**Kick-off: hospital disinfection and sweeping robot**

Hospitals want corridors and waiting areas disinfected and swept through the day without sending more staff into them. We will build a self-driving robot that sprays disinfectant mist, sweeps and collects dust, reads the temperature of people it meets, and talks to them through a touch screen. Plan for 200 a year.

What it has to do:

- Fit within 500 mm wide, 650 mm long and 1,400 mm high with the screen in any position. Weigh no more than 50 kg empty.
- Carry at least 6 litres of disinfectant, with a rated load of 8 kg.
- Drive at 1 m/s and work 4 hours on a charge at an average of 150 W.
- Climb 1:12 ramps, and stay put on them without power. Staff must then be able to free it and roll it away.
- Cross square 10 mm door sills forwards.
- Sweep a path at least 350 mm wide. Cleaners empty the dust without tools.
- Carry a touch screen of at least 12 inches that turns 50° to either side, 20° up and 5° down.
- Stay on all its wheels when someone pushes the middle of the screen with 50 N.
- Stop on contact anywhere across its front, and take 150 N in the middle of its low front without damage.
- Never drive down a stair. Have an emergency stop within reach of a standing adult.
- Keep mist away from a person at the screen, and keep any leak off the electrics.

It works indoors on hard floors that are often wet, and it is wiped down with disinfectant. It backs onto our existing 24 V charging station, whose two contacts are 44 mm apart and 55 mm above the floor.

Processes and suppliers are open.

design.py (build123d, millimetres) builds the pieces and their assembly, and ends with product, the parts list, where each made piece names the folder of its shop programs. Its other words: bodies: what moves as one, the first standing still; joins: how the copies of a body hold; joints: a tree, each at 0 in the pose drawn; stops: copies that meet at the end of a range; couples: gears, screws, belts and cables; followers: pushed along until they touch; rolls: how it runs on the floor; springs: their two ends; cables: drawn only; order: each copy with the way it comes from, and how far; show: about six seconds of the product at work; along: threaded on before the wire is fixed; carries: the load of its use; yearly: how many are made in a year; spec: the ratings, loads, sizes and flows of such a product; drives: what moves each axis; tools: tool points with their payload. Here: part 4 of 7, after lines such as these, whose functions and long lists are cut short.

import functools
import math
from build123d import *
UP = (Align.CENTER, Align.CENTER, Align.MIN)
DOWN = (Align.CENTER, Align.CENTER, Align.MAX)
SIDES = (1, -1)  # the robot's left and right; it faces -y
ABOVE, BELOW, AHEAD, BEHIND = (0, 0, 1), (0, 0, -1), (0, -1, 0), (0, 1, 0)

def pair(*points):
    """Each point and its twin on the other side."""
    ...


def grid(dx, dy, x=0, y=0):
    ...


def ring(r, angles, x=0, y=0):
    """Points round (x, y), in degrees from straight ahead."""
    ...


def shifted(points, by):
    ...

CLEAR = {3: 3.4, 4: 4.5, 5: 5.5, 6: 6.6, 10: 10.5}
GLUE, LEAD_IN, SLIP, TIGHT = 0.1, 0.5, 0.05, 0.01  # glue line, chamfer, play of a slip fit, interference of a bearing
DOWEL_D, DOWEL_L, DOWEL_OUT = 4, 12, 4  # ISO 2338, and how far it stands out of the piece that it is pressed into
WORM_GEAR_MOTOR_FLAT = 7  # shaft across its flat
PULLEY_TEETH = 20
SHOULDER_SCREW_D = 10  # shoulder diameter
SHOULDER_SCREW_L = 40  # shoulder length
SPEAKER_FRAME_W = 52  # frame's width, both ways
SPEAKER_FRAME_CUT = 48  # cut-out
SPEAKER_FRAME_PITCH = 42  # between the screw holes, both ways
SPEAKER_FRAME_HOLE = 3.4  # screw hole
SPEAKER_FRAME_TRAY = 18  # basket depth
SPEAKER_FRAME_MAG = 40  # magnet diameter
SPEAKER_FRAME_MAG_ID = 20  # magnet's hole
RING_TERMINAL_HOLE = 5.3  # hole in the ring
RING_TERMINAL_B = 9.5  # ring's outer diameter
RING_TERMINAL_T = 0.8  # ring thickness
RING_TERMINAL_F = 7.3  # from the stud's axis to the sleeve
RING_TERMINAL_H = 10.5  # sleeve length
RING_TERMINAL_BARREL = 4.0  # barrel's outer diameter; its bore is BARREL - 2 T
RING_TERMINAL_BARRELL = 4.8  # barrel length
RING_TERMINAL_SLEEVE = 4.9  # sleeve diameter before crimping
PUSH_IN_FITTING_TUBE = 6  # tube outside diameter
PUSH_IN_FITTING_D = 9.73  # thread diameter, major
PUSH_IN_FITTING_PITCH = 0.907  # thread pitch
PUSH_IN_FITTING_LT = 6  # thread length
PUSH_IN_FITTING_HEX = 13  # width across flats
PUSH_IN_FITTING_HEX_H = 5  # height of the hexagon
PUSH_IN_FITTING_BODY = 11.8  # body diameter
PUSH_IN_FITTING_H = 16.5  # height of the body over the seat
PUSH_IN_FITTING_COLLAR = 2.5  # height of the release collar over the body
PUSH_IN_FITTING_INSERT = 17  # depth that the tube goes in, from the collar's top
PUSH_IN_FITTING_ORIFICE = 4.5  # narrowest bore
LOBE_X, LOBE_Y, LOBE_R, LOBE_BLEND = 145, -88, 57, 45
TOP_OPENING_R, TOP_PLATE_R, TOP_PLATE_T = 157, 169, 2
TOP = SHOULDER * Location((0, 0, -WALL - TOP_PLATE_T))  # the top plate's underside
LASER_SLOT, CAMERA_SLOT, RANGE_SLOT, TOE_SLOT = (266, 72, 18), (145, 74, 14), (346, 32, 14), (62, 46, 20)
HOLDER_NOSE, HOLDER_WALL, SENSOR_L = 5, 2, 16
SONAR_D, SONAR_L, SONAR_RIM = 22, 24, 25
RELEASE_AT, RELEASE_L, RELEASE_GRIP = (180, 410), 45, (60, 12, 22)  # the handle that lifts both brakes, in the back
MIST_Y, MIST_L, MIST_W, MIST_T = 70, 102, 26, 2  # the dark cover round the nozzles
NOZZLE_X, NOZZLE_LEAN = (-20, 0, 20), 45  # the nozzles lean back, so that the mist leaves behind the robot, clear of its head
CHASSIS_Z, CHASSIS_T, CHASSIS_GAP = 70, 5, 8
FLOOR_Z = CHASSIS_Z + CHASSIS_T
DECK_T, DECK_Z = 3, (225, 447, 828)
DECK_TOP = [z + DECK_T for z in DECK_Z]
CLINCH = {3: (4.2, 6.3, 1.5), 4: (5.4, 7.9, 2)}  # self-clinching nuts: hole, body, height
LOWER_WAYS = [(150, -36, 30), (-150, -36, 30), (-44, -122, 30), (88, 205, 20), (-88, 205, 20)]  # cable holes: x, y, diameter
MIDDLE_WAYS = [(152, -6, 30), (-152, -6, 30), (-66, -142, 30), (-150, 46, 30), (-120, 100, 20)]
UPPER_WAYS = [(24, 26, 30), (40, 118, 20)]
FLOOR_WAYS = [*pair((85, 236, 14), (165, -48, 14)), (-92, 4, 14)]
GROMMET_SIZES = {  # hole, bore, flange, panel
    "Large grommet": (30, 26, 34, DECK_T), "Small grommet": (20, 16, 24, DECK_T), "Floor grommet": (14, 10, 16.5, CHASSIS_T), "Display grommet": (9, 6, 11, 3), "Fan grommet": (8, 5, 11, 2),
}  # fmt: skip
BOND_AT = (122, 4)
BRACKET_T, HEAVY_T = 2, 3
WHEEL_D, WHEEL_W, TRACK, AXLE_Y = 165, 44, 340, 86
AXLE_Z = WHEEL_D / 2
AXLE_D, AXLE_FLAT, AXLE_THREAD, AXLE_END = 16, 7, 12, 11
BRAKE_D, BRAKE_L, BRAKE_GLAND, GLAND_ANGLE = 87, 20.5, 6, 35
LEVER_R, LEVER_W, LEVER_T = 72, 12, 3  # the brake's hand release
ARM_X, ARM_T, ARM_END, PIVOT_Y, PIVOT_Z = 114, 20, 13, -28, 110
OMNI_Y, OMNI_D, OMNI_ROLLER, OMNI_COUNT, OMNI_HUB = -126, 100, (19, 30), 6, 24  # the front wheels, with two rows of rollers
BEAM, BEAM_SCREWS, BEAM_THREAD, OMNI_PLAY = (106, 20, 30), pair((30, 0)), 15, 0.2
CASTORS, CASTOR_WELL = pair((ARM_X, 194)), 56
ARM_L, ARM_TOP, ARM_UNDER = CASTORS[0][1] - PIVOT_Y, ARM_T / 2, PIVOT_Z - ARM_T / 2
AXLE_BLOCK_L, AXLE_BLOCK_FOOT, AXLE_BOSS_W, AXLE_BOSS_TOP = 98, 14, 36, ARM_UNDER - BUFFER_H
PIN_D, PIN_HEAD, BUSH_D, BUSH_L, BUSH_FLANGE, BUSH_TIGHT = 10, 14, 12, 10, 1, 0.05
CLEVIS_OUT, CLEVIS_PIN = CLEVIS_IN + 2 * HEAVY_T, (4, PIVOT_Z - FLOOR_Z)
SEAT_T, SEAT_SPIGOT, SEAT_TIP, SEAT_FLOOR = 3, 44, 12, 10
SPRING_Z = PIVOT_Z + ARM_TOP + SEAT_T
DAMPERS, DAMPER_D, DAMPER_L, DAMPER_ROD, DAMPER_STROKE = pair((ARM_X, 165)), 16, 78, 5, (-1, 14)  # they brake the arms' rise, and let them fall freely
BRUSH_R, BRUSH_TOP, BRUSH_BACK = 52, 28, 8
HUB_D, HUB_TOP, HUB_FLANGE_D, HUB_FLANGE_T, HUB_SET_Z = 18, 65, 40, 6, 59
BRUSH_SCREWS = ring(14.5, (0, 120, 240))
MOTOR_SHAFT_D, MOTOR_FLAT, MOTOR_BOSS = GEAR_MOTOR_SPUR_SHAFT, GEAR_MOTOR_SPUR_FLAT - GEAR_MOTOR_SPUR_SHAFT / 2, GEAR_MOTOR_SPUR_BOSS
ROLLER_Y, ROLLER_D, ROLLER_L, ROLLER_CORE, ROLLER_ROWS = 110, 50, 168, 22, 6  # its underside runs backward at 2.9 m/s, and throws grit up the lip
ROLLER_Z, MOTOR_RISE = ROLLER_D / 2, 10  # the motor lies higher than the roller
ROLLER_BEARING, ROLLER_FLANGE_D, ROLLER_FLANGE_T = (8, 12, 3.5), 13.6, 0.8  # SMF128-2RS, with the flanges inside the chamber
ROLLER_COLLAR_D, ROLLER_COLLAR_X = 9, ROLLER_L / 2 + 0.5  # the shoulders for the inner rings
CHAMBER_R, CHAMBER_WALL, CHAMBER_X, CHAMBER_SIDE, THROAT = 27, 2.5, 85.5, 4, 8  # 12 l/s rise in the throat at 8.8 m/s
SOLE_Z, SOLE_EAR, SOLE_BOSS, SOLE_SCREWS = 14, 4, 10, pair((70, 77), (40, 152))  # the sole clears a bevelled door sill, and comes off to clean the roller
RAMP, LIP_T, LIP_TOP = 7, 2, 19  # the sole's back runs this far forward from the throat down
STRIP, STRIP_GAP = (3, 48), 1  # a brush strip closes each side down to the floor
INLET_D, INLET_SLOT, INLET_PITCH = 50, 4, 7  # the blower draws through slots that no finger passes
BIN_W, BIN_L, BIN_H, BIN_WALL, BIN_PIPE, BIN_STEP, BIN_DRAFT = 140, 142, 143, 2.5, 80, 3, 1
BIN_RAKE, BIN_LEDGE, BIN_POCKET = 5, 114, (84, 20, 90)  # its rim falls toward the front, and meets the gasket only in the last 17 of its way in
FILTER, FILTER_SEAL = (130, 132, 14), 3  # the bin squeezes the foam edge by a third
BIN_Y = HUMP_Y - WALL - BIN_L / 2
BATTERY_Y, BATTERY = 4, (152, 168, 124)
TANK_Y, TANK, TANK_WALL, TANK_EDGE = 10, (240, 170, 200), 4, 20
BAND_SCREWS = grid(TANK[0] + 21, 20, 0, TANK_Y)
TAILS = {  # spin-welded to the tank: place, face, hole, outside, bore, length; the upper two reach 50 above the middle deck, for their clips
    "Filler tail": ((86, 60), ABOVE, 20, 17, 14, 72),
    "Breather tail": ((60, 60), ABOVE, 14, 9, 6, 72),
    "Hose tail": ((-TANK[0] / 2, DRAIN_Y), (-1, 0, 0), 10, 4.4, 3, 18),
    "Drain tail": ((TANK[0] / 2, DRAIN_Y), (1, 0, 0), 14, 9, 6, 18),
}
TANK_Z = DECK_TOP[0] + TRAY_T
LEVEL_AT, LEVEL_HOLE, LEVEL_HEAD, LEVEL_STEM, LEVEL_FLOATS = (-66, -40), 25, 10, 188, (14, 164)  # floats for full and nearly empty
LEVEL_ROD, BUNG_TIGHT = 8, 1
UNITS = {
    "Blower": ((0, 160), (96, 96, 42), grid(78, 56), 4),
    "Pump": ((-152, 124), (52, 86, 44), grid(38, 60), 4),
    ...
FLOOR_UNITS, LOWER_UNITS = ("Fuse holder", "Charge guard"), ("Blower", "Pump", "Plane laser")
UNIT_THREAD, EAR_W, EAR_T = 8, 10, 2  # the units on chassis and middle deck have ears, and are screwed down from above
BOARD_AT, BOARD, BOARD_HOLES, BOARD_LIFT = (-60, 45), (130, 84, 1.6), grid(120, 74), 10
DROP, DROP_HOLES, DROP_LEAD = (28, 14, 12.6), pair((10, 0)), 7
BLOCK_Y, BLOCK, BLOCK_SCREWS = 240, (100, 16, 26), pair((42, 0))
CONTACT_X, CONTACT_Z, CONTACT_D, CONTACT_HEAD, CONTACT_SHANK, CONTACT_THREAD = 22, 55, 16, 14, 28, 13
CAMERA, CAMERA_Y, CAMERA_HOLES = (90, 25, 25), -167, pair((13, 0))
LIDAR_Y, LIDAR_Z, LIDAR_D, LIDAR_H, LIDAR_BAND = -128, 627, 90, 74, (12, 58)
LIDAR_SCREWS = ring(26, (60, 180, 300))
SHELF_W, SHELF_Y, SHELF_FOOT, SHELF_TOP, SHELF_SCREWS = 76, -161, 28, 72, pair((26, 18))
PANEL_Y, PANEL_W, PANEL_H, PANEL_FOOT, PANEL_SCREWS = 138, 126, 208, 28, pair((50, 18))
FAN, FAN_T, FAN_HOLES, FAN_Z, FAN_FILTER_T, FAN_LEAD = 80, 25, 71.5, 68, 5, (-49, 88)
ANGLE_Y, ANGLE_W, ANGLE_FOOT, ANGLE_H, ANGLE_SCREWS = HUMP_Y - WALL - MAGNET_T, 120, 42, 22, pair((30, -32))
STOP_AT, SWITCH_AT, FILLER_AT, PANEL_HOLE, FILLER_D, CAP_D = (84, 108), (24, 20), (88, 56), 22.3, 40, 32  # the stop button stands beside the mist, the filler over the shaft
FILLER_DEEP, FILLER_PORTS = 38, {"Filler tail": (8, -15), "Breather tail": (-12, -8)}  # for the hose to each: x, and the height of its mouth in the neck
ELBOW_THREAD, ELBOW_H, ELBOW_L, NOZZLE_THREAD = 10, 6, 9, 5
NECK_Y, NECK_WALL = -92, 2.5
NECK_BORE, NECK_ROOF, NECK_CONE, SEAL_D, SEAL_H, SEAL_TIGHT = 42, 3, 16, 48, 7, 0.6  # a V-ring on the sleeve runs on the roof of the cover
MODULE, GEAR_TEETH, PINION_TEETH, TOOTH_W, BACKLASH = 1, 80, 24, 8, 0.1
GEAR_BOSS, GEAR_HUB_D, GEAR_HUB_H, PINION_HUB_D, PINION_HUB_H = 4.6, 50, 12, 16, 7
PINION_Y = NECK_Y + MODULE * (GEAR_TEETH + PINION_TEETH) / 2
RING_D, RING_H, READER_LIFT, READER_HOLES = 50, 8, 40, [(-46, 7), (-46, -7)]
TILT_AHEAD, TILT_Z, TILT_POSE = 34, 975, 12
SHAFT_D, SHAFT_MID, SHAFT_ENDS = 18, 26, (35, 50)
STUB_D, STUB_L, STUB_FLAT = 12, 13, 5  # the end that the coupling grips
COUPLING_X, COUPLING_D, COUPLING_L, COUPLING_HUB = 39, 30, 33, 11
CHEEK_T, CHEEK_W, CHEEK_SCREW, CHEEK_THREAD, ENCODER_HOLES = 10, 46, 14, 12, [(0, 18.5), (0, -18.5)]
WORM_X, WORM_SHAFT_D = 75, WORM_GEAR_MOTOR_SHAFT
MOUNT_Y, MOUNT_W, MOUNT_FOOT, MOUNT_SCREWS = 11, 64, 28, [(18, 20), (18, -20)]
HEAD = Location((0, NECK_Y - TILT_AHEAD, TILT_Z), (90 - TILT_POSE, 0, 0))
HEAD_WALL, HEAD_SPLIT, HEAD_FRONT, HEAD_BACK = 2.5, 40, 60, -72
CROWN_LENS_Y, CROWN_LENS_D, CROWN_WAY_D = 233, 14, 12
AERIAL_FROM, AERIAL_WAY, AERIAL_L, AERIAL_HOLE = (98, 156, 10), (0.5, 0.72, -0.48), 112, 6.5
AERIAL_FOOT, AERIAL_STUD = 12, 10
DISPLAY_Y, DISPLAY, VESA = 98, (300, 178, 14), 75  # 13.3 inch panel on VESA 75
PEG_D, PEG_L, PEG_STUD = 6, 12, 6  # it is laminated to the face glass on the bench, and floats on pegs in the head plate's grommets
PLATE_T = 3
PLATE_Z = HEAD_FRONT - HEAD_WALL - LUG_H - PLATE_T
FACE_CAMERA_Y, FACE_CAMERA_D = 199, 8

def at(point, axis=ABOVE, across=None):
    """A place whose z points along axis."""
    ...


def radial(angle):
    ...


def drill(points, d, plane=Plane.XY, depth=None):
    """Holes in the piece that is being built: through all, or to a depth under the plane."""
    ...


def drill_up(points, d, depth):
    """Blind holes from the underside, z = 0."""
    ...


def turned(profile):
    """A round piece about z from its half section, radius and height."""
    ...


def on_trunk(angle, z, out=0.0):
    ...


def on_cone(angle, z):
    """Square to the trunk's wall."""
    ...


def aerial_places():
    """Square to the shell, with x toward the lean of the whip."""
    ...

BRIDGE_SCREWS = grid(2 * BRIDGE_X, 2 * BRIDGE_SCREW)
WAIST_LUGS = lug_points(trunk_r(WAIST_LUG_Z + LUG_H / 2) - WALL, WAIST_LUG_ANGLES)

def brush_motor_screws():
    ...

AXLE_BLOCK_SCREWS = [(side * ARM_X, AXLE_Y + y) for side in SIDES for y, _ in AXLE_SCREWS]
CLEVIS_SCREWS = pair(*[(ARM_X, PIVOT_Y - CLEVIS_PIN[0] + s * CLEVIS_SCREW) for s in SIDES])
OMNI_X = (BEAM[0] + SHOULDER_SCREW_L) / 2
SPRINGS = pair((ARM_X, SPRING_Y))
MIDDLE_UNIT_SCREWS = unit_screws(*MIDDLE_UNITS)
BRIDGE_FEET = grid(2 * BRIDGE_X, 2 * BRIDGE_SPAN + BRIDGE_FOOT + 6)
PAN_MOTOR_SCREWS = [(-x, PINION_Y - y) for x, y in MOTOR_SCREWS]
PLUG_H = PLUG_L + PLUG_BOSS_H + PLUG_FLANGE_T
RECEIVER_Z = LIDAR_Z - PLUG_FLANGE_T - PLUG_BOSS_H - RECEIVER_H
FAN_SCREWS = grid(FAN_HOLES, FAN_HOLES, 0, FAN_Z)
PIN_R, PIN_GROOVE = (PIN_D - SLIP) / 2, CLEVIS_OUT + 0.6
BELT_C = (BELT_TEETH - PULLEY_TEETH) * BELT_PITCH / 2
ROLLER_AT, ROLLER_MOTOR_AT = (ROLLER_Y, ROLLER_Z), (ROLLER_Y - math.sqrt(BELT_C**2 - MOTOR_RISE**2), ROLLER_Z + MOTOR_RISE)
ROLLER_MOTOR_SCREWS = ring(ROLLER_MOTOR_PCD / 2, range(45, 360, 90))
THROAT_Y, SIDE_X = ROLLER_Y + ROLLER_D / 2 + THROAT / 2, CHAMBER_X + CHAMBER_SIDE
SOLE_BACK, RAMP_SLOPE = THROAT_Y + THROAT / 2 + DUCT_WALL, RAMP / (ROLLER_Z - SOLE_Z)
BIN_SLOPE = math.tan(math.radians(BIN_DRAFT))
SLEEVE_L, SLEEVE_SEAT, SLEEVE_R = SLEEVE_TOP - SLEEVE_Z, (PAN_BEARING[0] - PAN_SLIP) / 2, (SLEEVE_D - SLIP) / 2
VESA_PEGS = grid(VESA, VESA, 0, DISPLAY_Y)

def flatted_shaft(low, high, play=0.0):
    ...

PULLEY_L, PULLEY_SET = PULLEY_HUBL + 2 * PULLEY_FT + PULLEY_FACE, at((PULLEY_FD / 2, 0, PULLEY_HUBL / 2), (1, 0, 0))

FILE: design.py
def make_speaker_frame_cone():
    a, c, low, roll = SPEAKER_FRAME_CUT / 2 - 1.5, SPEAKER_FRAME_MAG_ID / 2 - 1.4, -SPEAKER_FRAME_TRAY + 2.5, 0.08 * SPEAKER_FRAME_W
    with BuildPart() as cone:
        with BuildSketch(Plane.XZ):  # edge, half-round roll, cone and dust cap: one curve drawn twice, 0.4 mm apart
            with BuildLine():
                for z in (0.8, 1.2):
                    Line((a + 1.5, z), (a - 0.5, z))
                    ThreePointArc((a - 0.5, z), (a - 0.5 - roll / 2, z + 0.35 * roll), (a - 0.5 - roll, z))
                    Line((a - 0.5 - roll, z), (c, low + z))
                    ThreePointArc((c, low + z), (c / 2, low + z + 0.26 * c), (0, low + z + 0.35 * c))
                Line((a + 1.5, 0.8), (a + 1.5, 1.2))
                Line((0, low + 0.35 * c + 0.8), (0, low + 0.35 * c + 1.2))
            make_face()
        revolve(axis=Axis.Z)
        with BuildSketch(Plane.XY.offset(0.8)):  # the card ring that holds the edge down
            Circle(SPEAKER_FRAME_W / 2 - 0.5)
            Circle(a + 0.5, mode=Mode.SUBTRACT)
            with GridLocations(SPEAKER_FRAME_PITCH, SPEAKER_FRAME_PITCH, 2, 2):
                Circle(SPEAKER_FRAME_HOLE, mode=Mode.SUBTRACT)
        extrude(amount=1.2)
    return cone.part


def make_speaker_frame_terminals():
    inner = SPEAKER_FRAME_MAG / 2 - 0.9
    long = min(SPEAKER_FRAME_CUT / 2 - 0.8, SPEAKER_FRAME_MAG / 2 + 8) - inner  # so that the tags pass the cut-out
    with BuildPart() as terminals:
        with Locations((0, -inner, -SPEAKER_FRAME_TRAY)):
            Box(10, 2.8, 1, align=(Align.CENTER, Align.MAX, Align.MAX))  # fibre board under the bowl's floor
        with Locations((-3, -inner, -SPEAKER_FRAME_TRAY - 1), (3, -inner, -SPEAKER_FRAME_TRAY - 1)):
            Box(2.4, long, 0.5, align=(Align.CENTER, Align.MAX, Align.MAX))
    return terminals.part


def make_ring_terminal_terminal():
    with BuildPart() as terminal:
        with BuildSketch():
            Circle(RING_TERMINAL_B / 2)
            with Locations((RING_TERMINAL_F / 2 - 0.1, 0)):
                Rectangle(RING_TERMINAL_F - 0.2, 0.85 * RING_TERMINAL_BARREL)  # the neck, which runs into the barrel
            Circle(RING_TERMINAL_HOLE / 2, mode=Mode.SUBTRACT)
        extrude(amount=RING_TERMINAL_T)
        with BuildSketch(Plane.YZ.offset(RING_TERMINAL_F - 0.8)):
            with Locations((0, RING_TERMINAL_BARREL / 2)):
                Circle(RING_TERMINAL_BARREL / 2)
                Circle(RING_TERMINAL_BARREL / 2 - RING_TERMINAL_T, mode=Mode.SUBTRACT)
        extrude(amount=RING_TERMINAL_BARRELL)
    return terminal.part


def make_ring_terminal_sleeve():
    with BuildPart() as sleeve:
        with BuildSketch(Plane.YZ.offset(RING_TERMINAL_F)):
            with Locations((0, RING_TERMINAL_BARREL / 2)):
                Circle(RING_TERMINAL_SLEEVE / 2)
                Circle(RING_TERMINAL_BARREL / 2 + 0.03, mode=Mode.SUBTRACT)
        extrude(amount=RING_TERMINAL_H)
        fillet(sleeve.edges().filter_by(GeomType.CIRCLE).group_by(Axis.X)[-1].sort_by(SortBy.RADIUS)[-1], 0.2)
    return sleeve.part


def make_push_in_fitting_body():
    up, down = (Align.CENTER, Align.CENTER, Align.MIN), (Align.CENTER, Align.CENTER, Align.MAX)
    with BuildPart() as body:
        Cylinder(PUSH_IN_FITTING_BODY / 2, PUSH_IN_FITTING_H, align=up)
        chamfer(body.faces().sort_by(Axis.Z)[-1].edges(), 0.6)
        with BuildSketch():
            RegularPolygon(PUSH_IN_FITTING_HEX / 2, 6, major_radius=False)
        extrude(amount=PUSH_IN_FITTING_HEX_H)
        Cylinder(PUSH_IN_FITTING_D / 2, PUSH_IN_FITTING_LT, align=down)
        chamfer(body.faces().sort_by(Axis.Z)[0].edges(), PUSH_IN_FITTING_PITCH * 0.6)
        Cylinder(PUSH_IN_FITTING_ORIFICE / 2, 2 * PUSH_IN_FITTING_H + 2 * PUSH_IN_FITTING_LT, mode=Mode.SUBTRACT)
        with Locations((0, 0, PUSH_IN_FITTING_H)):
            Cylinder(PUSH_IN_FITTING_TUBE / 2 + 0.1, PUSH_IN_FITTING_INSERT - PUSH_IN_FITTING_COLLAR, align=down, mode=Mode.SUBTRACT)  # the tube stops here
            Cylinder(PUSH_IN_FITTING_TUBE / 2 + 1, 6, align=down, mode=Mode.SUBTRACT)  # room for the collar's sleeve
    return body.part


def make_push_in_fitting_collar():
    up = (Align.CENTER, Align.CENTER, Align.MIN)
    with BuildPart() as collar:
        with Locations((0, 0, PUSH_IN_FITTING_H - 4.5)):
            Cylinder(PUSH_IN_FITTING_TUBE / 2 + 0.95, 4.5 + PUSH_IN_FITTING_COLLAR, align=up)
        with Locations((0, 0, PUSH_IN_FITTING_H + 1.1)):
            Cylinder(PUSH_IN_FITTING_TUBE / 2 + 2, PUSH_IN_FITTING_COLLAR - 1.1, align=up)
        chamfer(collar.faces().sort_by(Axis.Z)[-1].edges(), 0.3)
        with Locations((0, 0, PUSH_IN_FITTING_H)):
            Cylinder(PUSH_IN_FITTING_TUBE / 2 + 0.1, 20, mode=Mode.SUBTRACT)
    return collar.part


# ---------------------------------------------------------------- bought parts

HEADS = {  # head diameter and height, key
    "ISO4762": {3: (5.5, 3, 2.5), 4: (7, 4, 3), 5: (8.5, 5, 4), 10: (16, 10, 8)},
    "ISO7380": {3: (5.7, 1.65, 2), 4: (7.6, 2.2, 2.5), 5: (9.5, 2.75, 3), 6: (10.5, 3.3, 4)},
    "ISO4026": {3: (3, 0, 1.5), 4: (4, 0, 2), 5: (5, 0, 2.5), 6: (6, 0, 3)},
    "ISO10642": {4: (8.96, 0, 2.5)},
}


@functools.cache
def screw(name):
    """From its name, such as ISO4762 M4x12."""
    standard, size = name.split(" M")
    d, length = (int(v) for v in size.split("x"))
    head_d, head_h, key = HEADS[standard][d]
    with BuildPart() as piece:
        Cylinder(d / 2, length, align=DOWN)
        chamfer(piece.edges().sort_by(Axis.Z)[0], d / 10)
        if head_h:
            Cylinder(head_d / 2, head_h, align=UP)
            fillet(piece.edges().sort_by(Axis.Z)[-1], head_h * (0.85 if standard == "ISO7380" else 0.1))
        elif head_d > d:
            Cone(d / 2, head_d / 2, (head_d - d) / 2, align=DOWN)
        with BuildSketch(Plane.XY.offset(head_h)):
            RegularPolygon(key / 2, 6, major_radius=False)
        extrude(amount=-0.4 * d, mode=Mode.SUBTRACT)
    return piece.part


def make_dowel():
    r = DOWEL_D / 2
    return turned([(0, 0), (r - 0.4, 0), (r, 0.4), (r, DOWEL_L - 0.4), (r - 0.4, DOWEL_L), (0, DOWEL_L)])


def make_tapping_screw():
    return turned([(0, -9.5), (0.3, -9.5), (1.45, -7.2), (1.45, 0), (2.75, 0), (2.75, 1.3), (1.8, 2.4), (0, 2.4)])


def tube(outside, bore, length, align=UP):
    with BuildPart() as piece:
        Cylinder(outside / 2, length, align=align)
        if bore:
            drill([(0, 0)], bore)
    return piece.part


def hexagon(flats, bore, length):
    with BuildPart() as piece:
        with BuildSketch():
            RegularPolygon(flats / 2, 6, major_radius=False)
        extrude(amount=length)
        drill([(0, 0)], bore)
    return piece.part


def clip(outside, groove, t, mouth):
    with BuildPart() as piece:
        add(tube(outside, groove, t))
        Box(mouth, outside, 3 * t, align=(Align.CENTER, Align.MIN, Align.CENTER), mode=Mode.SUBTRACT)
    return piece.part


def inner_ring(size):
    return tube(size[0] + 0.32 * (size[1] - size[0]), size[0], size[2])

def outer_ring(size):
    """With its balls and seals."""
    return tube(size[1], size[0] + 0.32 * (size[1] - size[0]) + 0.1, size[2])


def make_arm_bush():
    r = (BUSH_D + BUSH_TIGHT) / 2
    return turned([(PIN_D / 2, BUSH_FLANGE - BUSH_L), (r, BUSH_FLANGE - BUSH_L), (r, 0), (9, 0), (9, BUSH_FLANGE), (PIN_D / 2, BUSH_FLANGE)])


AXLE_SHOULDER = TRACK / 2 - ARM_X - ARM_T / 2
AXLE_TIP = AXLE_SHOULDER + ARM_T + AXLE_END
STATOR_R, STATOR_W, RIM_R = 54, 24, 68


def make_hub_stator():
    """Fixed axle with its wound stator; z points inboard from the middle of the wheel."""
    r, neck, w = AXLE_D / 2, AXLE_SHOULDER + ARM_T - 0.5, STATOR_W / 2
    with BuildPart() as stator:
        add(turned([(0, -18), (10, -18), (10, -w), (STATOR_R, -w), (STATOR_R, w), (10, w), (10, AXLE_SHOULDER), (r, AXLE_SHOULDER), (r, neck), (AXLE_THREAD / 2, neck), (AXLE_THREAD / 2, AXLE_TIP), (0, AXLE_TIP)]))
        with Locations((0, -AXLE_FLAT, AXLE_SHOULDER + 2)):
            Box(AXLE_D, AXLE_D, ARM_T, align=(Align.CENTER, Align.MAX, Align.MIN), mode=Mode.SUBTRACT)
    return stator.part


BRAKE_FACE = WHEEL_W / 2 + 0.5
GLAND_WAY = radial(180 - GLAND_ANGLE)
BRAKE_LEAD = GLAND_WAY * (BRAKE_D / 2 + BRAKE_GLAND) + Vector(0, 0, BRAKE_FACE + BRAKE_L / 2)
LEVER_Z, SHEATH_Z = BRAKE_FACE + 1, BRAKE_FACE + BRAKE_L - 2


def make_hub_brake():
    """Coil, springs and disc in one case on the axle: it holds the wheel whenever its coil is dead. A lug on top stops the release cable's sheath."""
    with BuildPart() as brake:
        with Locations((0, 0, BRAKE_FACE)):
            Cylinder(BRAKE_D / 2, BRAKE_L, align=UP)
        chamfer(brake.edges().sort_by(Axis.Z)[-1], 2)
        with Locations(at(BRAKE_LEAD, GLAND_WAY)):
            Cylinder(5, 2 * BRAKE_GLAND, align=DOWN)
        with Locations((0, 0, SHEATH_Z)):
            Box(LEVER_W, LEVER_R + LEVER_W / 2, LEVER_T, align=(Align.CENTER, Align.MIN, Align.MAX))
        drill([(0, 0)], 20)
        drill([(0, LEVER_R)], 2.5)
    return brake.part


def make_brake_lever():
    """A stirrup on the case: drawn inboard, it lifts the armature off the disc."""
    with BuildPart() as lever:
        with BuildSketch(Plane.XY.offset(LEVER_Z)):
            Circle(BRAKE_D / 2 + LEVER_T)
            Rectangle(LEVER_W, LEVER_R + LEVER_W / 2, align=(Align.CENTER, Align.MIN))
            Circle(BRAKE_D / 2, mode=Mode.SUBTRACT)
            with Locations((0, -LEVER_T)):
                Rectangle(2 * BRAKE_D, BRAKE_D, align=(Align.CENTER, Align.MAX), mode=Mode.SUBTRACT)
        extrude(amount=LEVER_T)
        drill([(0, LEVER_R)], 2.5)
    return lever.part


def make_release_guide():
    """Its flange lies on the skirt, at z = 0; the two cables and the lead of its contact leave at the far end."""
    return turned([(0, -RELEASE_L), (10, -RELEASE_L), (10, -16), (11, -16), (11, 0), (14, 0), (13, 3), (4, 3), (4, -30), (0, -30)])


def make_release_handle():
    """Pulled out and given a quarter turn, it locks with the brakes lifted; drawn pushed home."""
    length, d, reach = RELEASE_GRIP
    with BuildPart() as handle:
        with Locations(at((0, 0, reach), (1, 0, 0))):
            Cylinder(d / 2, length)
        fillet(handle.edges().filter_by(GeomType.CIRCLE), d / 4)
        with Locations((0, 0, -30)):
            Cylinder(4, 30 + reach, align=UP)
    return handle.part


def make_omni_wheel():
    """Two staggered rows of barrel rollers, which turn freely on their pins; drawn as one with the hub"""
    (d, length), r = OMNI_ROLLER, OMNI_D / 2
    pins = r - d / 2
    with BuildPart() as roller:
        with BuildSketch():
            Circle(r)
            with Locations((pins, 0)):
                Rectangle(d, length, align=(Align.MIN, Align.CENTER), mode=Mode.INTERSECT)
        revolve(axis=Axis((pins, 0, 0), BEHIND))
    with BuildPart() as wheel:
        Cylinder(OMNI_HUB / 2, SHOULDER_SCREW_L - OMNI_PLAY)
        for side, start in zip(SIDES, (0, 180 / OMNI_COUNT)):
            with Locations((0, 0, side * d / 2)):
                Cylinder(r - d - 1, d / 2)
                with PolarLocations(0, OMNI_COUNT, start):
                    add(roller.part)
                    with Locations(Rot(0, 0, 180 / OMNI_COUNT)):
                        Box(r - 3, d * 0.7, d / 2, align=(Align.MIN, Align.CENTER, Align.CENTER))
        drill([(0, 0)], SHOULDER_SCREW_D + SLIP)
    return wheel.part


DAMPER_REACH, DAMPER_PISTON, DAMPER_GUIDE = DECK_Z[0] - PIVOT_Z - ARM_TOP, (12, 4), 10


def make_damper():
    """It hangs from a screw in its top, z = 0."""
    r, rod, bore, floor = DAMPER_D / 2, (DAMPER_ROD + SLIP) / 2, (DAMPER_PISTON[0] + 0.2) / 2, DAMPER_GUIDE - DAMPER_L
    roof = floor + DAMPER_PISTON[1] + DAMPER_STROKE[1] - DAMPER_STROKE[0]
    return turned([(2.5, 0), (r, 0), (r, -DAMPER_L), (rod, -DAMPER_L), (rod, floor), (bore, floor), (bore, roof), (0, roof), (0, -UNIT_THREAD - 2), (2.5, -UNIT_THREAD - 2)])


def make_damper_rod():
    """Its cap rests on the swing arm."""
    r, (d, high), piston = DAMPER_ROD / 2, DAMPER_PISTON, DAMPER_GUIDE - DAMPER_L - DAMPER_STROKE[0]
    cap = [(0, 0), (2, 0), (5, 1), (5, 5), (r, 5)]
    return turned([(x, z - DAMPER_REACH) for x, z in cap] + [(r, piston), (d / 2, piston), (d / 2, piston + high), (0, piston + high)])


def make_hub_rotor():
    """Rim, magnets and both covers, on the unit's two ball bearings."""
    w, room = WHEEL_W / 2, STATOR_W / 2 + 0.3
    return turned([(0, -w), (24, -w), (30, 3 - w), (RIM_R - 5, 3 - w), (RIM_R, 1 - w), (RIM_R, w - 1), (RIM_R - 5, w - 3), (30, w - 3), (24, w), (10.04, w), (10.04, room), (STATOR_R + 0.6, room), (STATOR_R + 0.6, -room), (10.04, -room), (10.04, -18.5), (0, -18.5)])


def make_tyre():
    with BuildPart() as tyre:
        Cylinder(WHEEL_D / 2, WHEEL_W)
        fillet(tyre.edges().filter_by(GeomType.CIRCLE), 10)
        drill([(0, 0)], 2 * RIM_R)
    return tyre.part


def make_side_brush():
    """A disc with a flared ring of tufts; its back is at z = 0."""
    reach = BRUSH_TOP
    with BuildPart() as brush:
        Cylinder(BRUSH_R - 6, BRUSH_BACK, align=DOWN)
        for k in range(24):
            root, tip = (Vector(*ring(r, [15 * k])[0], -z) for r, z in ((BRUSH_R - 12, BRUSH_BACK - 2), (BRUSH_R - 6, reach)))
            loft([Pos(root) * Face(Wire.make_circle(4.5)), Pos(tip) * Face(Wire.make_circle(5.8))])
        drill(BRUSH_SCREWS, CLEAR[4])
    return brush.part


PULLEY_X = SIDE_X + LEAD_IN


def make_roller_brush():
    """A core with rows of bristles on a steel shaft; each row is drawn as a blade"""
    with BuildPart() as brush:
        with BuildSketch():
            with PolarLocations(ROLLER_D / 4, ROLLER_ROWS):
                Rectangle(ROLLER_D / 2, 3)
            Circle(ROLLER_CORE / 2)
            Circle(ROLLER_D / 2, mode=Mode.INTERSECT)
        extrude(amount=ROLLER_L / 2, both=True)
        Cylinder(ROLLER_COLLAR_D / 2, 2 * ROLLER_COLLAR_X)
        add(flatted_shaft(-SIDE_X, PULLEY_X + PULLEY_L, SLIP))
    return brush.part


def make_roller_outer_ring():
    with BuildPart() as piece:
        add(outer_ring(ROLLER_BEARING))
        with BuildSketch():
            Circle(ROLLER_FLANGE_D / 2)
            Circle(ROLLER_BEARING[1] / 2, mode=Mode.SUBTRACT)
        extrude(amount=ROLLER_FLANGE_T)
    return piece.part


def make_pickup_lip():
    """It carries the sole's ramp on down to the floor, z = 0, and folds back on a sill."""
    foot, wide = SOLE_BACK - ROLLER_Z * RAMP_SLOPE, LIP_T * math.hypot(1, RAMP_SLOPE)
    with BuildPart() as lip:
        with BuildSketch(Plane.YZ):
            Polygon((foot, 0), (foot + wide, 0), (foot + wide + LIP_TOP * RAMP_SLOPE, LIP_TOP), (foot + LIP_TOP * RAMP_SLOPE, LIP_TOP), align=None)
        extrude(amount=CHAMBER_X, both=True)
    return lip.part


def cuboid(*size):
    with BuildPart() as piece:
        Box(*size, align=UP)
        fillet(piece.edges().filter_by(Axis.Z), 1)
    return piece.part


SOCKETS = {  # the middle of each socket's face on its unit, and the way that it looks
    "Blower": [((34, -34, 48), ABOVE)],
    "Pump": [((0, 49, 24), BEHIND)],
    "Plane laser": [((0, 31, 12), BEHIND)],
    "Host computer": [((x, y, 56), ABOVE) for y in (28, 42) for x in range(-48, 49, 16)],
    "Wheel driver": [((30, y, 38), ABOVE) for y in (-50, -20, 20)] + [((x, 54, 38), ABOVE) for x in (30, 6, -18)] + [((-18, y, 38), ABOVE) for y in (20, -50)],
    "Safety relay": [((0, y, 91), ABOVE) for y in (24, 8, -24, -8)],
    "Edge relay": [((0, y, 66), ABOVE) for y in (-13, 0, 13)],
    **{name: [((0, y, 30), ABOVE) for y in (-16, 16)] for name in FLOOR_UNITS},
    "Contactor": [((x, y, 52), ABOVE) for x, y in ((-9, -13), (-9, 13), (9, 0))],
}


def add_socket(face, way, size=(14, 9)):
    with Locations(at(face, way)):
        Box(*size, 7, align=DOWN)
        Box(size[0] - 3, size[1] - 3, 0.8, align=DOWN, mode=Mode.SUBTRACT)


def unit(name, corner=3):
    """A cased unit with keyed sockets, and with ears or tapped holes in its underside."""
    _, size, holes, d = UNITS[name]
    with BuildPart() as case:
        with BuildSketch():
            RectangleRounded(*size[:2], corner)
        extrude(amount=size[2])
        for face, way in SOCKETS[name]:
            add_socket(face, way)
        if name not in LOWER_UNITS:
            with Locations(*[(x, 0) for x, y in holes if y > 0]):
                Box(EAR_W, 2 * holes[0][1] + EAR_W, EAR_T, align=UP)
            drill(holes, CLEAR[d])
        else:
            drill_up(holes, d, UNIT_THREAD)
    return case.part


def make_host_computer():
    size = UNITS["Host computer"][1]
    with BuildPart() as host:
        add(unit("Host computer", 6))
        with BuildSketch(Plane.XY.offset(size[2])):  # cooling fins
            with Locations((0, 18)), GridLocations(8, 1, 12, 1):
                Rectangle(5, size[1], align=(Align.CENTER, Align.MAX))
        extrude(amount=-10, mode=Mode.SUBTRACT)
    return host.part


def make_blower():
    size = UNITS["Blower"][1]
    with BuildPart() as blower:
        add(unit("Blower", 14))
        with Locations((0, 0, size[2])):  # motor
            Cylinder(22, 14, align=UP)
        drill_up([(0, 0)], INLET_D, size[2] - 8)
        with Locations((size[0] / 2, 0, size[2] / 2)):  # outlet
            Box(size[0] - 30, 36, 24, mode=Mode.SUBTRACT)
    return blower.part


PUMP_PORTS = [(14, -30, 58), (-14, -30, 58)]


def make_pump():
    with BuildPart() as pump:
        add(unit("Pump", 8))
        for port in PUMP_PORTS:
            with Locations(port):
                Cylinder(PUSH_IN_FITTING_BODY / 2, 16, align=DOWN)
                Cylinder(PUSH_IN_FITTING_TUBE / 2 + 0.1, 14, align=DOWN, mode=Mode.SUBTRACT)
    return pump.part


def make_plane_laser():
    with BuildPart() as laser:
        add(unit("Plane laser"))
        with Locations((0, 0, UNITS["Plane laser"][1][2])):
            Cone(23, 20, 26, align=UP)
    return laser.part


BATTERY_SOCKET, CHARGE_SOCKET = pair((63, BATTERY[1] / 2 + 6, 92))  # on its back, in reach through the hatch


def make_battery():
    with BuildPart() as pack:
        Box(*BATTERY, align=UP)
        fillet(pack.edges(), 4)
        add_socket(BATTERY_SOCKET, BEHIND, (14, 24))
        add_socket(CHARGE_SOCKET, BEHIND, (12, 18))
    return pack.part


def make_lidar_body():
    low, high = LIDAR_BAND
    r = LIDAR_D / 2
    with BuildPart() as body:
        add(turned([(0, -8), (6, -8), (6, 0), (r, 0), (r, low), (r - 3, low), (r - 3, high), (r, high), (r, LIDAR_H), (0, LIDAR_H)]))
        fillet(body.edges().sort_by(Axis.Z)[-1], 8)
        drill_up(LIDAR_SCREWS, 4, UNIT_THREAD)
    return body.part


def make_lidar_window():
    return tube(LIDAR_D - 1, LIDAR_D - 6, LIDAR_BAND[1] - LIDAR_BAND[0])


def make_depth_camera():
    """Its back is at z = 0 and it looks along z."""
    with BuildPart() as camera:
        with BuildSketch():
            SlotOverall(CAMERA[0], CAMERA[2])
        extrude(amount=CAMERA[1])
        add_socket((31, 0, -6), BELOW)
        drill_up(CAMERA_HOLES, 3, UNIT_THREAD)
    return camera.part


def make_drop_sensor():
    with BuildPart() as sensor:
        Box(*DROP, align=DOWN)
        drill(pair((3, 0)), 5, Plane.XY.offset(1 - DROP[2]), 1)  # lenses
        drill(DROP_HOLES, CLEAR[3])
    return sensor.part


def sonar(proud):
    """Its rim lies on the cover at z = 0."""
    r = SONAR_D / 2 - GLUE / 2
    with BuildPart() as sensor:
        add(turned([(0, -SONAR_L), (5, -SONAR_L), (5, 8 - SONAR_L), (r, 8 - SONAR_L), (r, 0), (SONAR_RIM / 2, 0), (SONAR_RIM / 2 - 1.5, proud), (8, proud), (8, proud - 0.5), (0, proud - 0.5)]))
    return sensor.part


def slot_sensor(width, height):
    """Its nose fills a slot, whose mouth is at z = 0."""
    with BuildPart() as sensor:
        with BuildSketch():
            SlotOverall(width - 2 * GLUE, height - 2 * GLUE)
        extrude(amount=-SENSOR_L)
        chamfer(sensor.edges().group_by(Axis.Z)[-1], 1)
        add_socket((0, 0, -SENSOR_L - 6), BELOW, (10, 7))
    return sensor.part


def make_fan():
    with BuildPart() as fan:
        with BuildSketch():
            RectangleRounded(FAN, FAN, 4)
            Circle(FAN / 2 - 2, mode=Mode.SUBTRACT)
        extrude(amount=FAN_T)
        with BuildSketch(Plane.XY.offset(2)):  # hub, blades and struts
            Circle(16)
            with PolarLocations(FAN / 4 + 6, 7):
                Rectangle(FAN / 2 - 14, 4)
        extrude(amount=FAN_T - 4)
        drill(grid(FAN_HOLES, FAN_HOLES), CLEAR[4])
    return fan.part


def make_fan_filter():
    """A frame with a felt in it."""
    with BuildPart() as frame:
        with BuildSketch():
            RectangleRounded(FAN, FAN, 4)
        extrude(amount=FAN_FILTER_T)
        drill_up([(0, 0)], FAN - 4, 2)
        drill(grid(FAN_HOLES, FAN_HOLES), CLEAR[4])
    return frame.part


def make_main_switch():
    with BuildPart() as switch:
        add(turned([(0, -40), (10, -40), (10, -13), (11, -13), (11, 0), (14, 0), (14, 6), (0, 6)]))
        Box(22, 5, 16, align=UP)
    return switch.part


def make_filler_neck():
    """The liquid leaves by its floor; the tank's air comes back by a standpipe beside it."""
    r, cup = FILLER_D / 2, CAP_D / 2
    with BuildPart() as neck:
        add(turned([(0, -18), (r, -18), (r, 0), (r + 5, 0), (r + 5, 3), (cup, 3), (cup, -15), (0, -15)]))
        for name, (x, mouth) in FILLER_PORTS.items():
            outside, bore = TAILS[name][3:5]
            with Locations((x, 0, -FILLER_DEEP)):
                Cylinder(outside / 2, FILLER_DEEP + mouth, align=UP)
            drill([(x, 0)], bore)
    return neck.part


def make_filler_cap():
    with BuildPart() as cap:
        add(turned([(0, -6), (CAP_D / 2, -6), (CAP_D / 2, 3), (CAP_D / 2 + 7, 3), (CAP_D / 2 + 6, 7), (0, 7)]))
        Box(CAP_D - 2, 4, 13, align=UP)
    return cap.part


def spin_weld_tail(name):
    """Its spigot stands in the tank's wall, below z = 0, and its flange is welded on."""
    hole, outside, bore, length = TAILS[name][2:]
    with BuildPart() as tail:
        add(tube(hole + 8, bore, 3))
        add(tube(hole - GLUE, bore, TANK_WALL, DOWN))
        add(tube(outside, bore, length))
    return tail.part


def make_level_switch():
    """A stem with two floats, which pass through the hole; its head lies on the tank's top, z = 0."""
    with BuildPart() as switch:
        add(tube(LEVEL_HOLE + 5, 0, LEVEL_HEAD))
        add(tube(LEVEL_ROD, 0, LEVEL_STEM, DOWN))
        with Locations(*[(0, 0, -z) for z in LEVEL_FLOATS]):
            Cylinder(LEVEL_HOLE / 2 - 2, 20, align=DOWN)
    return switch.part


def make_level_bung():
    """Drawn as it is before the tank's hole squeezes it."""
    r = LEVEL_HOLE / 2
    return turned([(LEVEL_ROD / 2, 0), (r + BUNG_TIGHT, 0), (r + BUNG_TIGHT, -1.5 * TANK_WALL), (r - 1, -2 * TANK_WALL), (LEVEL_ROD / 2, -2 * TANK_WALL)])


def make_drain_coupling():
    """Shut until a hose is plugged in. Its flange lies on the skirt, at z = 0."""
    outside, bore = TAILS["Drain tail"][3:5]
    return turned([(0, -10), (0, -12), (bore / 2, -12), (bore / 2, -30), (outside / 2, -30), (outside / 2, -16), (11, -16), (11, 0), (14, 0), (13, 3), (6, 3), (6, -10)])


ELBOW_MOUTH = Location((0, 0, ELBOW_H), (NOZZLE_LEAN, 0, 0)) * Location((0, 0, ELBOW_L))


def make_nozzle_elbow():
    with BuildPart() as elbow:
        add(hexagon(10, 2, ELBOW_H))
        add(tube(5, 0, ELBOW_THREAD, DOWN))
        with Locations((0, 0, ELBOW_H)):
            Sphere(4.8)
        with Locations(ELBOW_MOUTH):
            Cylinder(4.5, ELBOW_L, align=DOWN)
        drill([(0, 0)], 2, Plane.XY.offset(ELBOW_H + 1), ELBOW_H + 1 + ELBOW_THREAD)
        drill([(0, 0)], 2.4, Plane(ELBOW_MOUTH), ELBOW_L)
        drill([(0, 0)], 5, Plane(ELBOW_MOUTH), NOZZLE_THREAD + 1)
    return elbow.part


def make_nozzle():
    with BuildPart() as nozzle:
        add(hexagon(8, 1, 3))
        add(tube(5, 1, NOZZLE_THREAD, DOWN))
    return nozzle.part


def make_filter():
    with BuildPart() as cassette:
        with BuildSketch():
            RectangleRounded(*FILTER[:2], 3)
        extrude(amount=FILTER[2])
    return cassette.part


def make_filter_seal():
    with BuildPart() as seal:
        with BuildSketch():
            RectangleRounded(*(size + 2 * FILTER_SEAL for size in FILTER[:2]), 3 + FILTER_SEAL)
            RectangleRounded(*FILTER[:2], 3, mode=Mode.SUBTRACT)
        extrude(amount=FILTER[2])
    return seal.part


def make_neck_seal():
    """It is stretched over the sleeve, and its lip is drawn into the cover's roof, z = 0."""
    r, rim = SLEEVE_R - SEAL_TIGHT, SEAL_D / 2
    return turned([(r, SEAL_H), (r, 2.5), (rim - 1, -SEAL_TIGHT), (rim, -SEAL_TIGHT), (rim, 0.6), (r + 3, 3), (rim, 3.5), (rim - 1, SEAL_H)])


COUPLING_HUBS = (0, COUPLING_L - COUPLING_HUB)
COUPLING_SCREWS = [at((4, -COUPLING_D / 3, z + COUPLING_HUB / 2), (1, 0, 0)) for z in COUPLING_HUBS]


def make_tilt_coupling():
    """Two slit clamping hubs with D-bores, and the sliding disc between them; drawn as one"""
    bores = ((STUB_D, STUB_FLAT), (WORM_SHAFT_D, WORM_GEAR_MOTOR_FLAT - WORM_SHAFT_D / 2))
    with BuildPart() as coupling:
        Cylinder(COUPLING_D / 2 - LEAD_IN, COUPLING_L, align=UP)
        for z, (d, flat) in zip(COUPLING_HUBS, bores):
            with Locations((0, 0, z)):
                Cylinder(COUPLING_D / 2, COUPLING_HUB, align=UP)
            with BuildSketch(Plane.XY.offset(z + COUPLING_HUB / 2)):
                Circle(d / 2)
                with Locations((0, flat)):
                    Rectangle(d, d, align=(Align.CENTER, Align.MIN), mode=Mode.SUBTRACT)
                Rectangle(1.5, COUPLING_D, align=(Align.CENTER, Align.MAX))
            extrude(amount=COUPLING_HUB / 2 + 2, both=True, mode=Mode.SUBTRACT)
        with Locations(*COUPLING_SCREWS):
            Cylinder(4, COUPLING_D, align=UP, mode=Mode.SUBTRACT)
            Cylinder(CLEAR[4] / 2, 4, align=DOWN, mode=Mode.SUBTRACT)
            Cylinder(2, COUPLING_D, align=DOWN, mode=Mode.SUBTRACT)
    return coupling.part


def make_pan_reader():
    """Hangs beside the ring, its top at z = 0."""
    with BuildPart() as reader:
        with Locations((-RING_D / 2 - 0.6, 0, 0)):
            Box(26, 24, RING_H, align=(Align.MAX, Align.CENTER, Align.MAX))
        drill(READER_HOLES, CLEAR[3])
    return reader.part


def make_tilt_encoder():
    with BuildPart() as encoder:
        with BuildSketch():
            SlotOverall(44, 28, rotation=90)
        extrude(amount=4)
        Cylinder(12, 9, align=UP)
        drill(ENCODER_HOLES, CLEAR[3])
    return encoder.part


DISPLAY_Z = HEAD_FRONT - GLUE - DISPLAY[2]


def make_display():
    """Its back is at z = 0."""
    with BuildPart() as display:
        with BuildSketch():
            RectangleRounded(*DISPLAY[:2], 6)
        extrude(amount=DISPLAY[2])
        add_socket((0, 0, -6), BELOW, (30, 12))
        drill_up(grid(VESA, VESA), 4, UNIT_THREAD)
    return display.part


def make_display_peg():
    r = PEG_D / 2
    return turned([(0, -PEG_L), (r - 1, -PEG_L), (r, 1 - PEG_L), (r, 0), (2, 0), (2, PEG_STUD), (0, PEG_STUD)])


def make_face_camera():
    with BuildPart() as camera:
        Box(70, 12, 8, align=DOWN)
        Cylinder(FACE_CAMERA_D / 2 - GLUE, HEAD_WALL - 0.3, align=UP)
    return camera.part


def make_thermal_camera():
    r = CROWN_LENS_D / 2 - GLUE / 2
    return turned([(0, -20), (r, -20), (r, 0.5), (r - 1, 1.5), (0, 1.5)])


def make_aerial():
    """A stud through the shell, a foot, and a whip on a swivel."""
    lean, whip = Plane(aerial_places()[0]).z_dir.get_angle(Vector(AERIAL_WAY)), AERIAL_L - AERIAL_FOOT
    with BuildPart() as aerial:
        with Locations(Location((0, 0, AERIAL_FOOT), (0, lean, 0))):
            add(turned([(0, 0), (6, 0), (6, 14), (5.5, 18), (4, whip), (0, whip)]))
        fillet(aerial.edges().sort_by(Axis.Z)[-1], 3.5)
        add(tube(13, 0, AERIAL_FOOT))
        add(tube(6, 0, AERIAL_STUD, DOWN))
        with Locations((0, 0, AERIAL_FOOT)):
            Sphere(7)
    return aerial.part


def grommet(name):
    hole, bore, flange, panel = GROMMET_SIZES[name]
    r, rim = hole / 2, flange / 2
    return turned([(bore / 2, -2), (rim - 1, -2), (rim, 0), (r, 0), (r, panel), (rim, panel), (rim - 1, panel + 2), (bore / 2, panel + 2)])


def clinch_nut(d):
    hole, body, high = CLINCH[d]
    return turned([(d / 2, -0.9), (hole / 2, -0.9), (hole / 2, 0), (body / 2, 0), (body / 2, high), (d / 2, high)])


# ---------------------------------------------------------------- where each copy sits


def on(points, z, axis=ABOVE, frame=Location()):
    return [frame * at((x, y, z), axis) for x, y in points]


def facing(points, angles, z):
    """Lugs, each with its bonded end toward its angle."""
    return [Location((x, y, z), angle - 90) for (x, y), angle in zip(points, angles)]


def across(x, y, z, inward=False, frame=Location()):
    """On both sides, pointing outward or inward along x, with y up."""
    ways = [-side if inward else side for side in SIDES]
    return [frame * at((side * x, y, z), (way, 0, 0), (0, way, 0)) for side, way in zip(SIDES, ways)]


def upright(points, y, axis=BEHIND):
    return [at((x, y, z), axis) for x, z in points]


def on_head(points, z, axis=ABOVE):
    return on(points, z, axis, HEAD)


def set_screws(places, r, z, length, way=BEHIND):
    """With their tips r from the axis of each place."""
    return [place * at(Vector(way) * (r + length) + (0, 0, z), way) for place in places]


LOBES, NECK = pair((LOBE_X, LOBE_Y)), [(0, NECK_Y)]
CASTOR_PARTS, TERMINAL_PARTS = ("Castor head", "Castor fork", "Castor wheel"), ("Ring terminal", "Terminal sleeve")
SPEAKER_PARTS = ("Speaker frame", "Speaker magnet", "Speaker cone", "Speaker terminals")
HUB_PARTS, DAMPER_PARTS = ("Hub stator", "Hub brake", "Brake lever", "Hub rotor", "Tyre"), ("Damper", "Damper rod")
ROLLER_MOTOR_PARTS, RELEASE_PARTS = ("Roller gearbox", "Roller motor"), ("Release guide", "Release handle")
STOP_PARTS, WORM_PARTS = ("Stop button", "Stop head", "Stop nut", "Stop contacts"), ("Tilt gearbox", "Tilt motor", "Tilt motor tags")
TILT_Y = NECK_Y - TILT_AHEAD
HUBS = [Location((x, y, BRUSH_TOP), 180) for x, y in LOBES]
WHEELS = across(TRACK / 2, AXLE_Y, AXLE_Z, True)
PINION = Location((0, PINION_Y, DECK_TOP[2] + GEAR_BOSS), 180 / PINION_TEETH)
TILT_SHAFT = at((0, TILT_Y, TILT_Z), (1, 0, 0))
TILT_COUPLING = TILT_SHAFT * Location((0, 0, COUPLING_X))
TILT_MOTOR = HEAD * at((WORM_X, 0, 0), (-1, 0, 0), AHEAD)
CHEEKS = [HEAD * at((side * SHAFT_MID, 0, 0), (side, 0, 0), ABOVE) for side in SIDES]
TILT_ENCODER = CHEEKS[1] * Location((0, 0, CHEEK_T))
SPRAY_BAR = TOP * Location((0, MIST_Y, TOP_PLATE_T))
ROLLER_RINGS = ("Roller outer ring", "Roller inner ring")
ROLLER_MOTOR = at((CHAMBER_X, *ROLLER_MOTOR_AT), (1, 0, 0))
BELT = at((PULLEY_X, *ROLLER_MOTOR_AT), (1, 0, 0), (0, ROLLER_Y - ROLLER_MOTOR_AT[0], -MOTOR_RISE))
PULLEYS = [BELT * Rot(0, 0, 180 / PULLEY_TEETH), BELT * Pos(BELT_C, 0)]
RELEASE_PLACE = on_cone(*RELEASE_AT)
TANK_PLACE = Location((0, TANK_Y, TANK_Z))
BIN_PLACE = Location((0, BIN_Y, FLOOR_Z))
FILTER_PLACE = BIN_PLACE * Location((0, (BIN_H - BIN_LEDGE) * BIN_SLOPE, BIN_LEDGE))
STRAPS = [Location((0, BATTERY_Y + end * BATTERY[1] / 2, FLOOR_Z), turn) for end, turn in zip(SIDES, (0, 180))]
ELBOWS = [SPRAY_BAR * Location((x, 0, 0), 180) for x in NOZZLE_X]
RANGE_PLACE = on_trunk(0, RANGE_SLOT[0], 0.5)
LASER_SOCKET, LASER_FOOT = (Location((0, LIDAR_Y, z)) for z in (RECEIVER_Z, LIDAR_Z - PLUG_H))
BOARD_POSTS, BOARD_Z = shifted(BOARD_HOLES, BOARD_AT), DECK_TOP[1] + BOARD_LIFT
READER_POSTS, READER_Z = shifted(READER_HOLES, NECK[0]), DECK_Z[2] - READER_LIFT
CONTACTS, BLOCK_FACE = pair((CONTACT_X, CONTACT_Z)), BLOCK_Y + BLOCK[1] / 2
PANEL_FACE, PLATE_FACE = PANEL_Y + BRACKET_T, PLATE_Z + PLATE_T
GROMMETS = [(at((x, y, z)), d, f"{deck} deck-1") for deck, z, ways in zip(("Lower", "Middle", "Upper"), DECK_Z, (LOWER_WAYS, MIDDLE_WAYS, UPPER_WAYS)) for x, y, d in ways]
GROMMETS += [(at((x, y, CHASSIS_Z)), d, "Chassis-1") for x, y, d in FLOOR_WAYS]
GROMMETS += [(place, GROMMET_SIZES["Display grommet"][0], "Head plate-1") for place in on_head(VESA_PEGS, PLATE_Z)]
GROMMETS += [(place, GROMMET_SIZES["Fan grommet"][0], "Fan panel-1") for place in upright(shifted([FAN_LEAD], (0, DECK_TOP[1])), PANEL_Y)]
FITTING_PARTS, BOND = ("Inlet fitting", "Inlet collar"), Location((*BOND_AT, DECK_TOP[1] + 1), -103)
NUT_H, WASHER_T = 4.7, 0.5  # ISO 4032 M5, ISO 7089 M3
TERMINAL_Y = BLOCK_FACE - BLOCK[1] - 1 - NUT_H  # the terminal lies between two nuts
PANEL_FEET, SHELF_FEET, ANGLE_FEET = shifted(PANEL_SCREWS, (0, PANEL_Y)), shifted(SHELF_SCREWS, (0, SHELF_Y)), shifted(ANGLE_SCREWS, (0, ANGLE_Y))
SEAT_Z = (SPRING_Z - SEAT_T, DECK_Z[0])

CLINCHED = {  # the M4 nuts that are pressed into each copy
    "Tank band-1": on(BAND_SCREWS, TANK_Z + BRACKET_T),
    "Hatch angle-1": on(ANGLE_FEET, DECK_TOP[0] + BRACKET_T),
    "Lower deck-1": on(SPRINGS, DECK_TOP[0]),
    "Middle deck-1": on(MIDDLE_UNIT_SCREWS, DECK_Z[1], BELOW) + on(WAIST_LUGS, DECK_TOP[1]),
    "Laser shelf-1": on(SHELF_FEET, DECK_TOP[1] + HEAVY_T),
    "Fan panel-1": on(PANEL_FEET, DECK_TOP[1] + BRACKET_T) + upright(shifted(FAN_SCREWS, (0, DECK_TOP[1])), PANEL_Y, AHEAD),
    **{f"Top bridge-{k + 1}": on(BRIDGE_FEET[2 * k : 2 * k + 2], DECK_TOP[2] + BRACKET_T) + on(BRIDGE_SCREWS[2 * k : 2 * k + 2], -BRACKET_T, BELOW, TOP) for k in range(2)},
    "Motor mount-1": on_head(shifted(MOUNT_SCREWS, (WORM_X, MOUNT_Y)), PLATE_Z - BRACKET_T, BELOW),
}

PLACES = {
    "Chassis": on([(0, 0)], CHASSIS_Z),
    **{name: [Location((x, y, CHASSIS_Z), 90) for x, y in CASTORS] for name in CASTOR_PARTS},
    "Axle beam": on([(0, OMNI_Y)], CHASSIS_Z),
    "Beam screw": on(shifted(BEAM_SCREWS, (0, OMNI_Y)), CHASSIS_Z - BEAM[2], BELOW),
    "Omni wheel": across(OMNI_X, OMNI_Y, OMNI_D / 2),
    "Shoulder screw": across(BEAM[0] / 2, OMNI_Y, OMNI_D / 2),
    "Long nut": on(CASTORS, CHASSIS_Z),
    "Castor bolt": on(CASTORS, PIVOT_Z + ARM_TOP),
    "Arm clevis": on(pair((ARM_X, PIVOT_Y - CLEVIS_PIN[0])), FLOOR_Z),
    "Clevis screw": on(CLEVIS_SCREWS, FLOOR_Z + HEAVY_T),
    "Arm buffer": on(pair((ARM_X, AXLE_Y)), AXLE_BOSS_TOP, BELOW),
    "Swing arm": [at((side * ARM_X, PIVOT_Y, PIVOT_Z), (1, 0, 0)) for side in SIDES],
    "Arm bush": across(ARM_X + ARM_T / 2, PIVOT_Y, PIVOT_Z) + across(ARM_X - ARM_T / 2, PIVOT_Y, PIVOT_Z, True),
    "Pivot pin": across(ARM_X - CLEVIS_OUT / 2 - 3, PIVOT_Y, PIVOT_Z),

    "Pin clip": [place * Rot(0, 0, 180) for place in across(ARM_X - CLEVIS_OUT / 2 + PIN_GROOVE, PIVOT_Y, PIVOT_Z)],
    "Axle block": [at((side * ARM_X, AXLE_Y, AXLE_Z), (1, 0, 0)) for side in SIDES],
    "Axle block screw": on(AXLE_BLOCK_SCREWS, CHASSIS_Z - AXLE_BLOCK_FOOT, BELOW),
    **{name: WHEELS for name in HUB_PARTS},
    "Axle washer": across(ARM_X - ARM_T / 2, AXLE_Y, AXLE_Z, True),
    "Axle nut": across(ARM_X - ARM_T / 2 - 2.5, AXLE_Y, AXLE_Z, True),
    "Axle set screw": on(pair((ARM_X, AXLE_Y)), AXLE_Z - AXLE_FLAT - 12, BELOW),
    "Spring seat": on(SPRINGS, SEAT_Z[0]) + on(SPRINGS, SEAT_Z[1], BELOW),
    "Seat screw": on(SPRINGS, SEAT_Z[0] + SEAT_FLOOR) + on(SPRINGS, SEAT_Z[1] - SEAT_FLOOR, BELOW),
    "Wheel spring": on(SPRINGS, SPRING_Z),
    **{name: on(DAMPERS, DECK_Z[0]) for name in DAMPER_PARTS},
    "Damper screw": on(DAMPERS, DECK_TOP[0]),
    "Brush motor": [at((x, y, FLOOR_Z), BELOW, (-1, 0, 0)) for x, y in LOBES],
    "Brush shaft": on(LOBES, FLOOR_Z, BELOW),
    "Motor washer": on(brush_motor_screws(), CHASSIS_Z, BELOW) + on(PAN_MOTOR_SCREWS, DECK_TOP[2]),
    "Brush motor screw": on(brush_motor_screws(), CHASSIS_Z - WASHER_T, BELOW),
    "Brush hub": HUBS,
    "Hub set screw": set_screws(HUBS, MOTOR_FLAT, HUB_SET_Z - BRUSH_TOP, 6),
    "Side brush": HUBS,
    "Brush screw": [place for hub in HUBS for place in on(BRUSH_SCREWS, -BRUSH_BACK, BELOW, hub)],
    **{name: [Location()] for name in ("Floor nozzle", "Nozzle sole", "Pick-up lip")},
    "Brush strip": on(pair((SIDE_X - CHAMBER_SIDE / 2, ROLLER_Y)), STRIP_GAP),
    "Sole insert": on(SOLE_SCREWS, ROLLER_Z, BELOW),
    "Sole screw": on(SOLE_SCREWS, ROLLER_Z - SOLE_EAR, BELOW),
    **{name: [ROLLER_MOTOR] for name in ROLLER_MOTOR_PARTS},
    "Roller motor shaft": [PULLEYS[0] * Pos(0, 0, CHAMBER_X - PULLEY_X)],
    "Roller motor screw": on(ROLLER_MOTOR_SCREWS, CHAMBER_SIDE, frame=ROLLER_MOTOR),
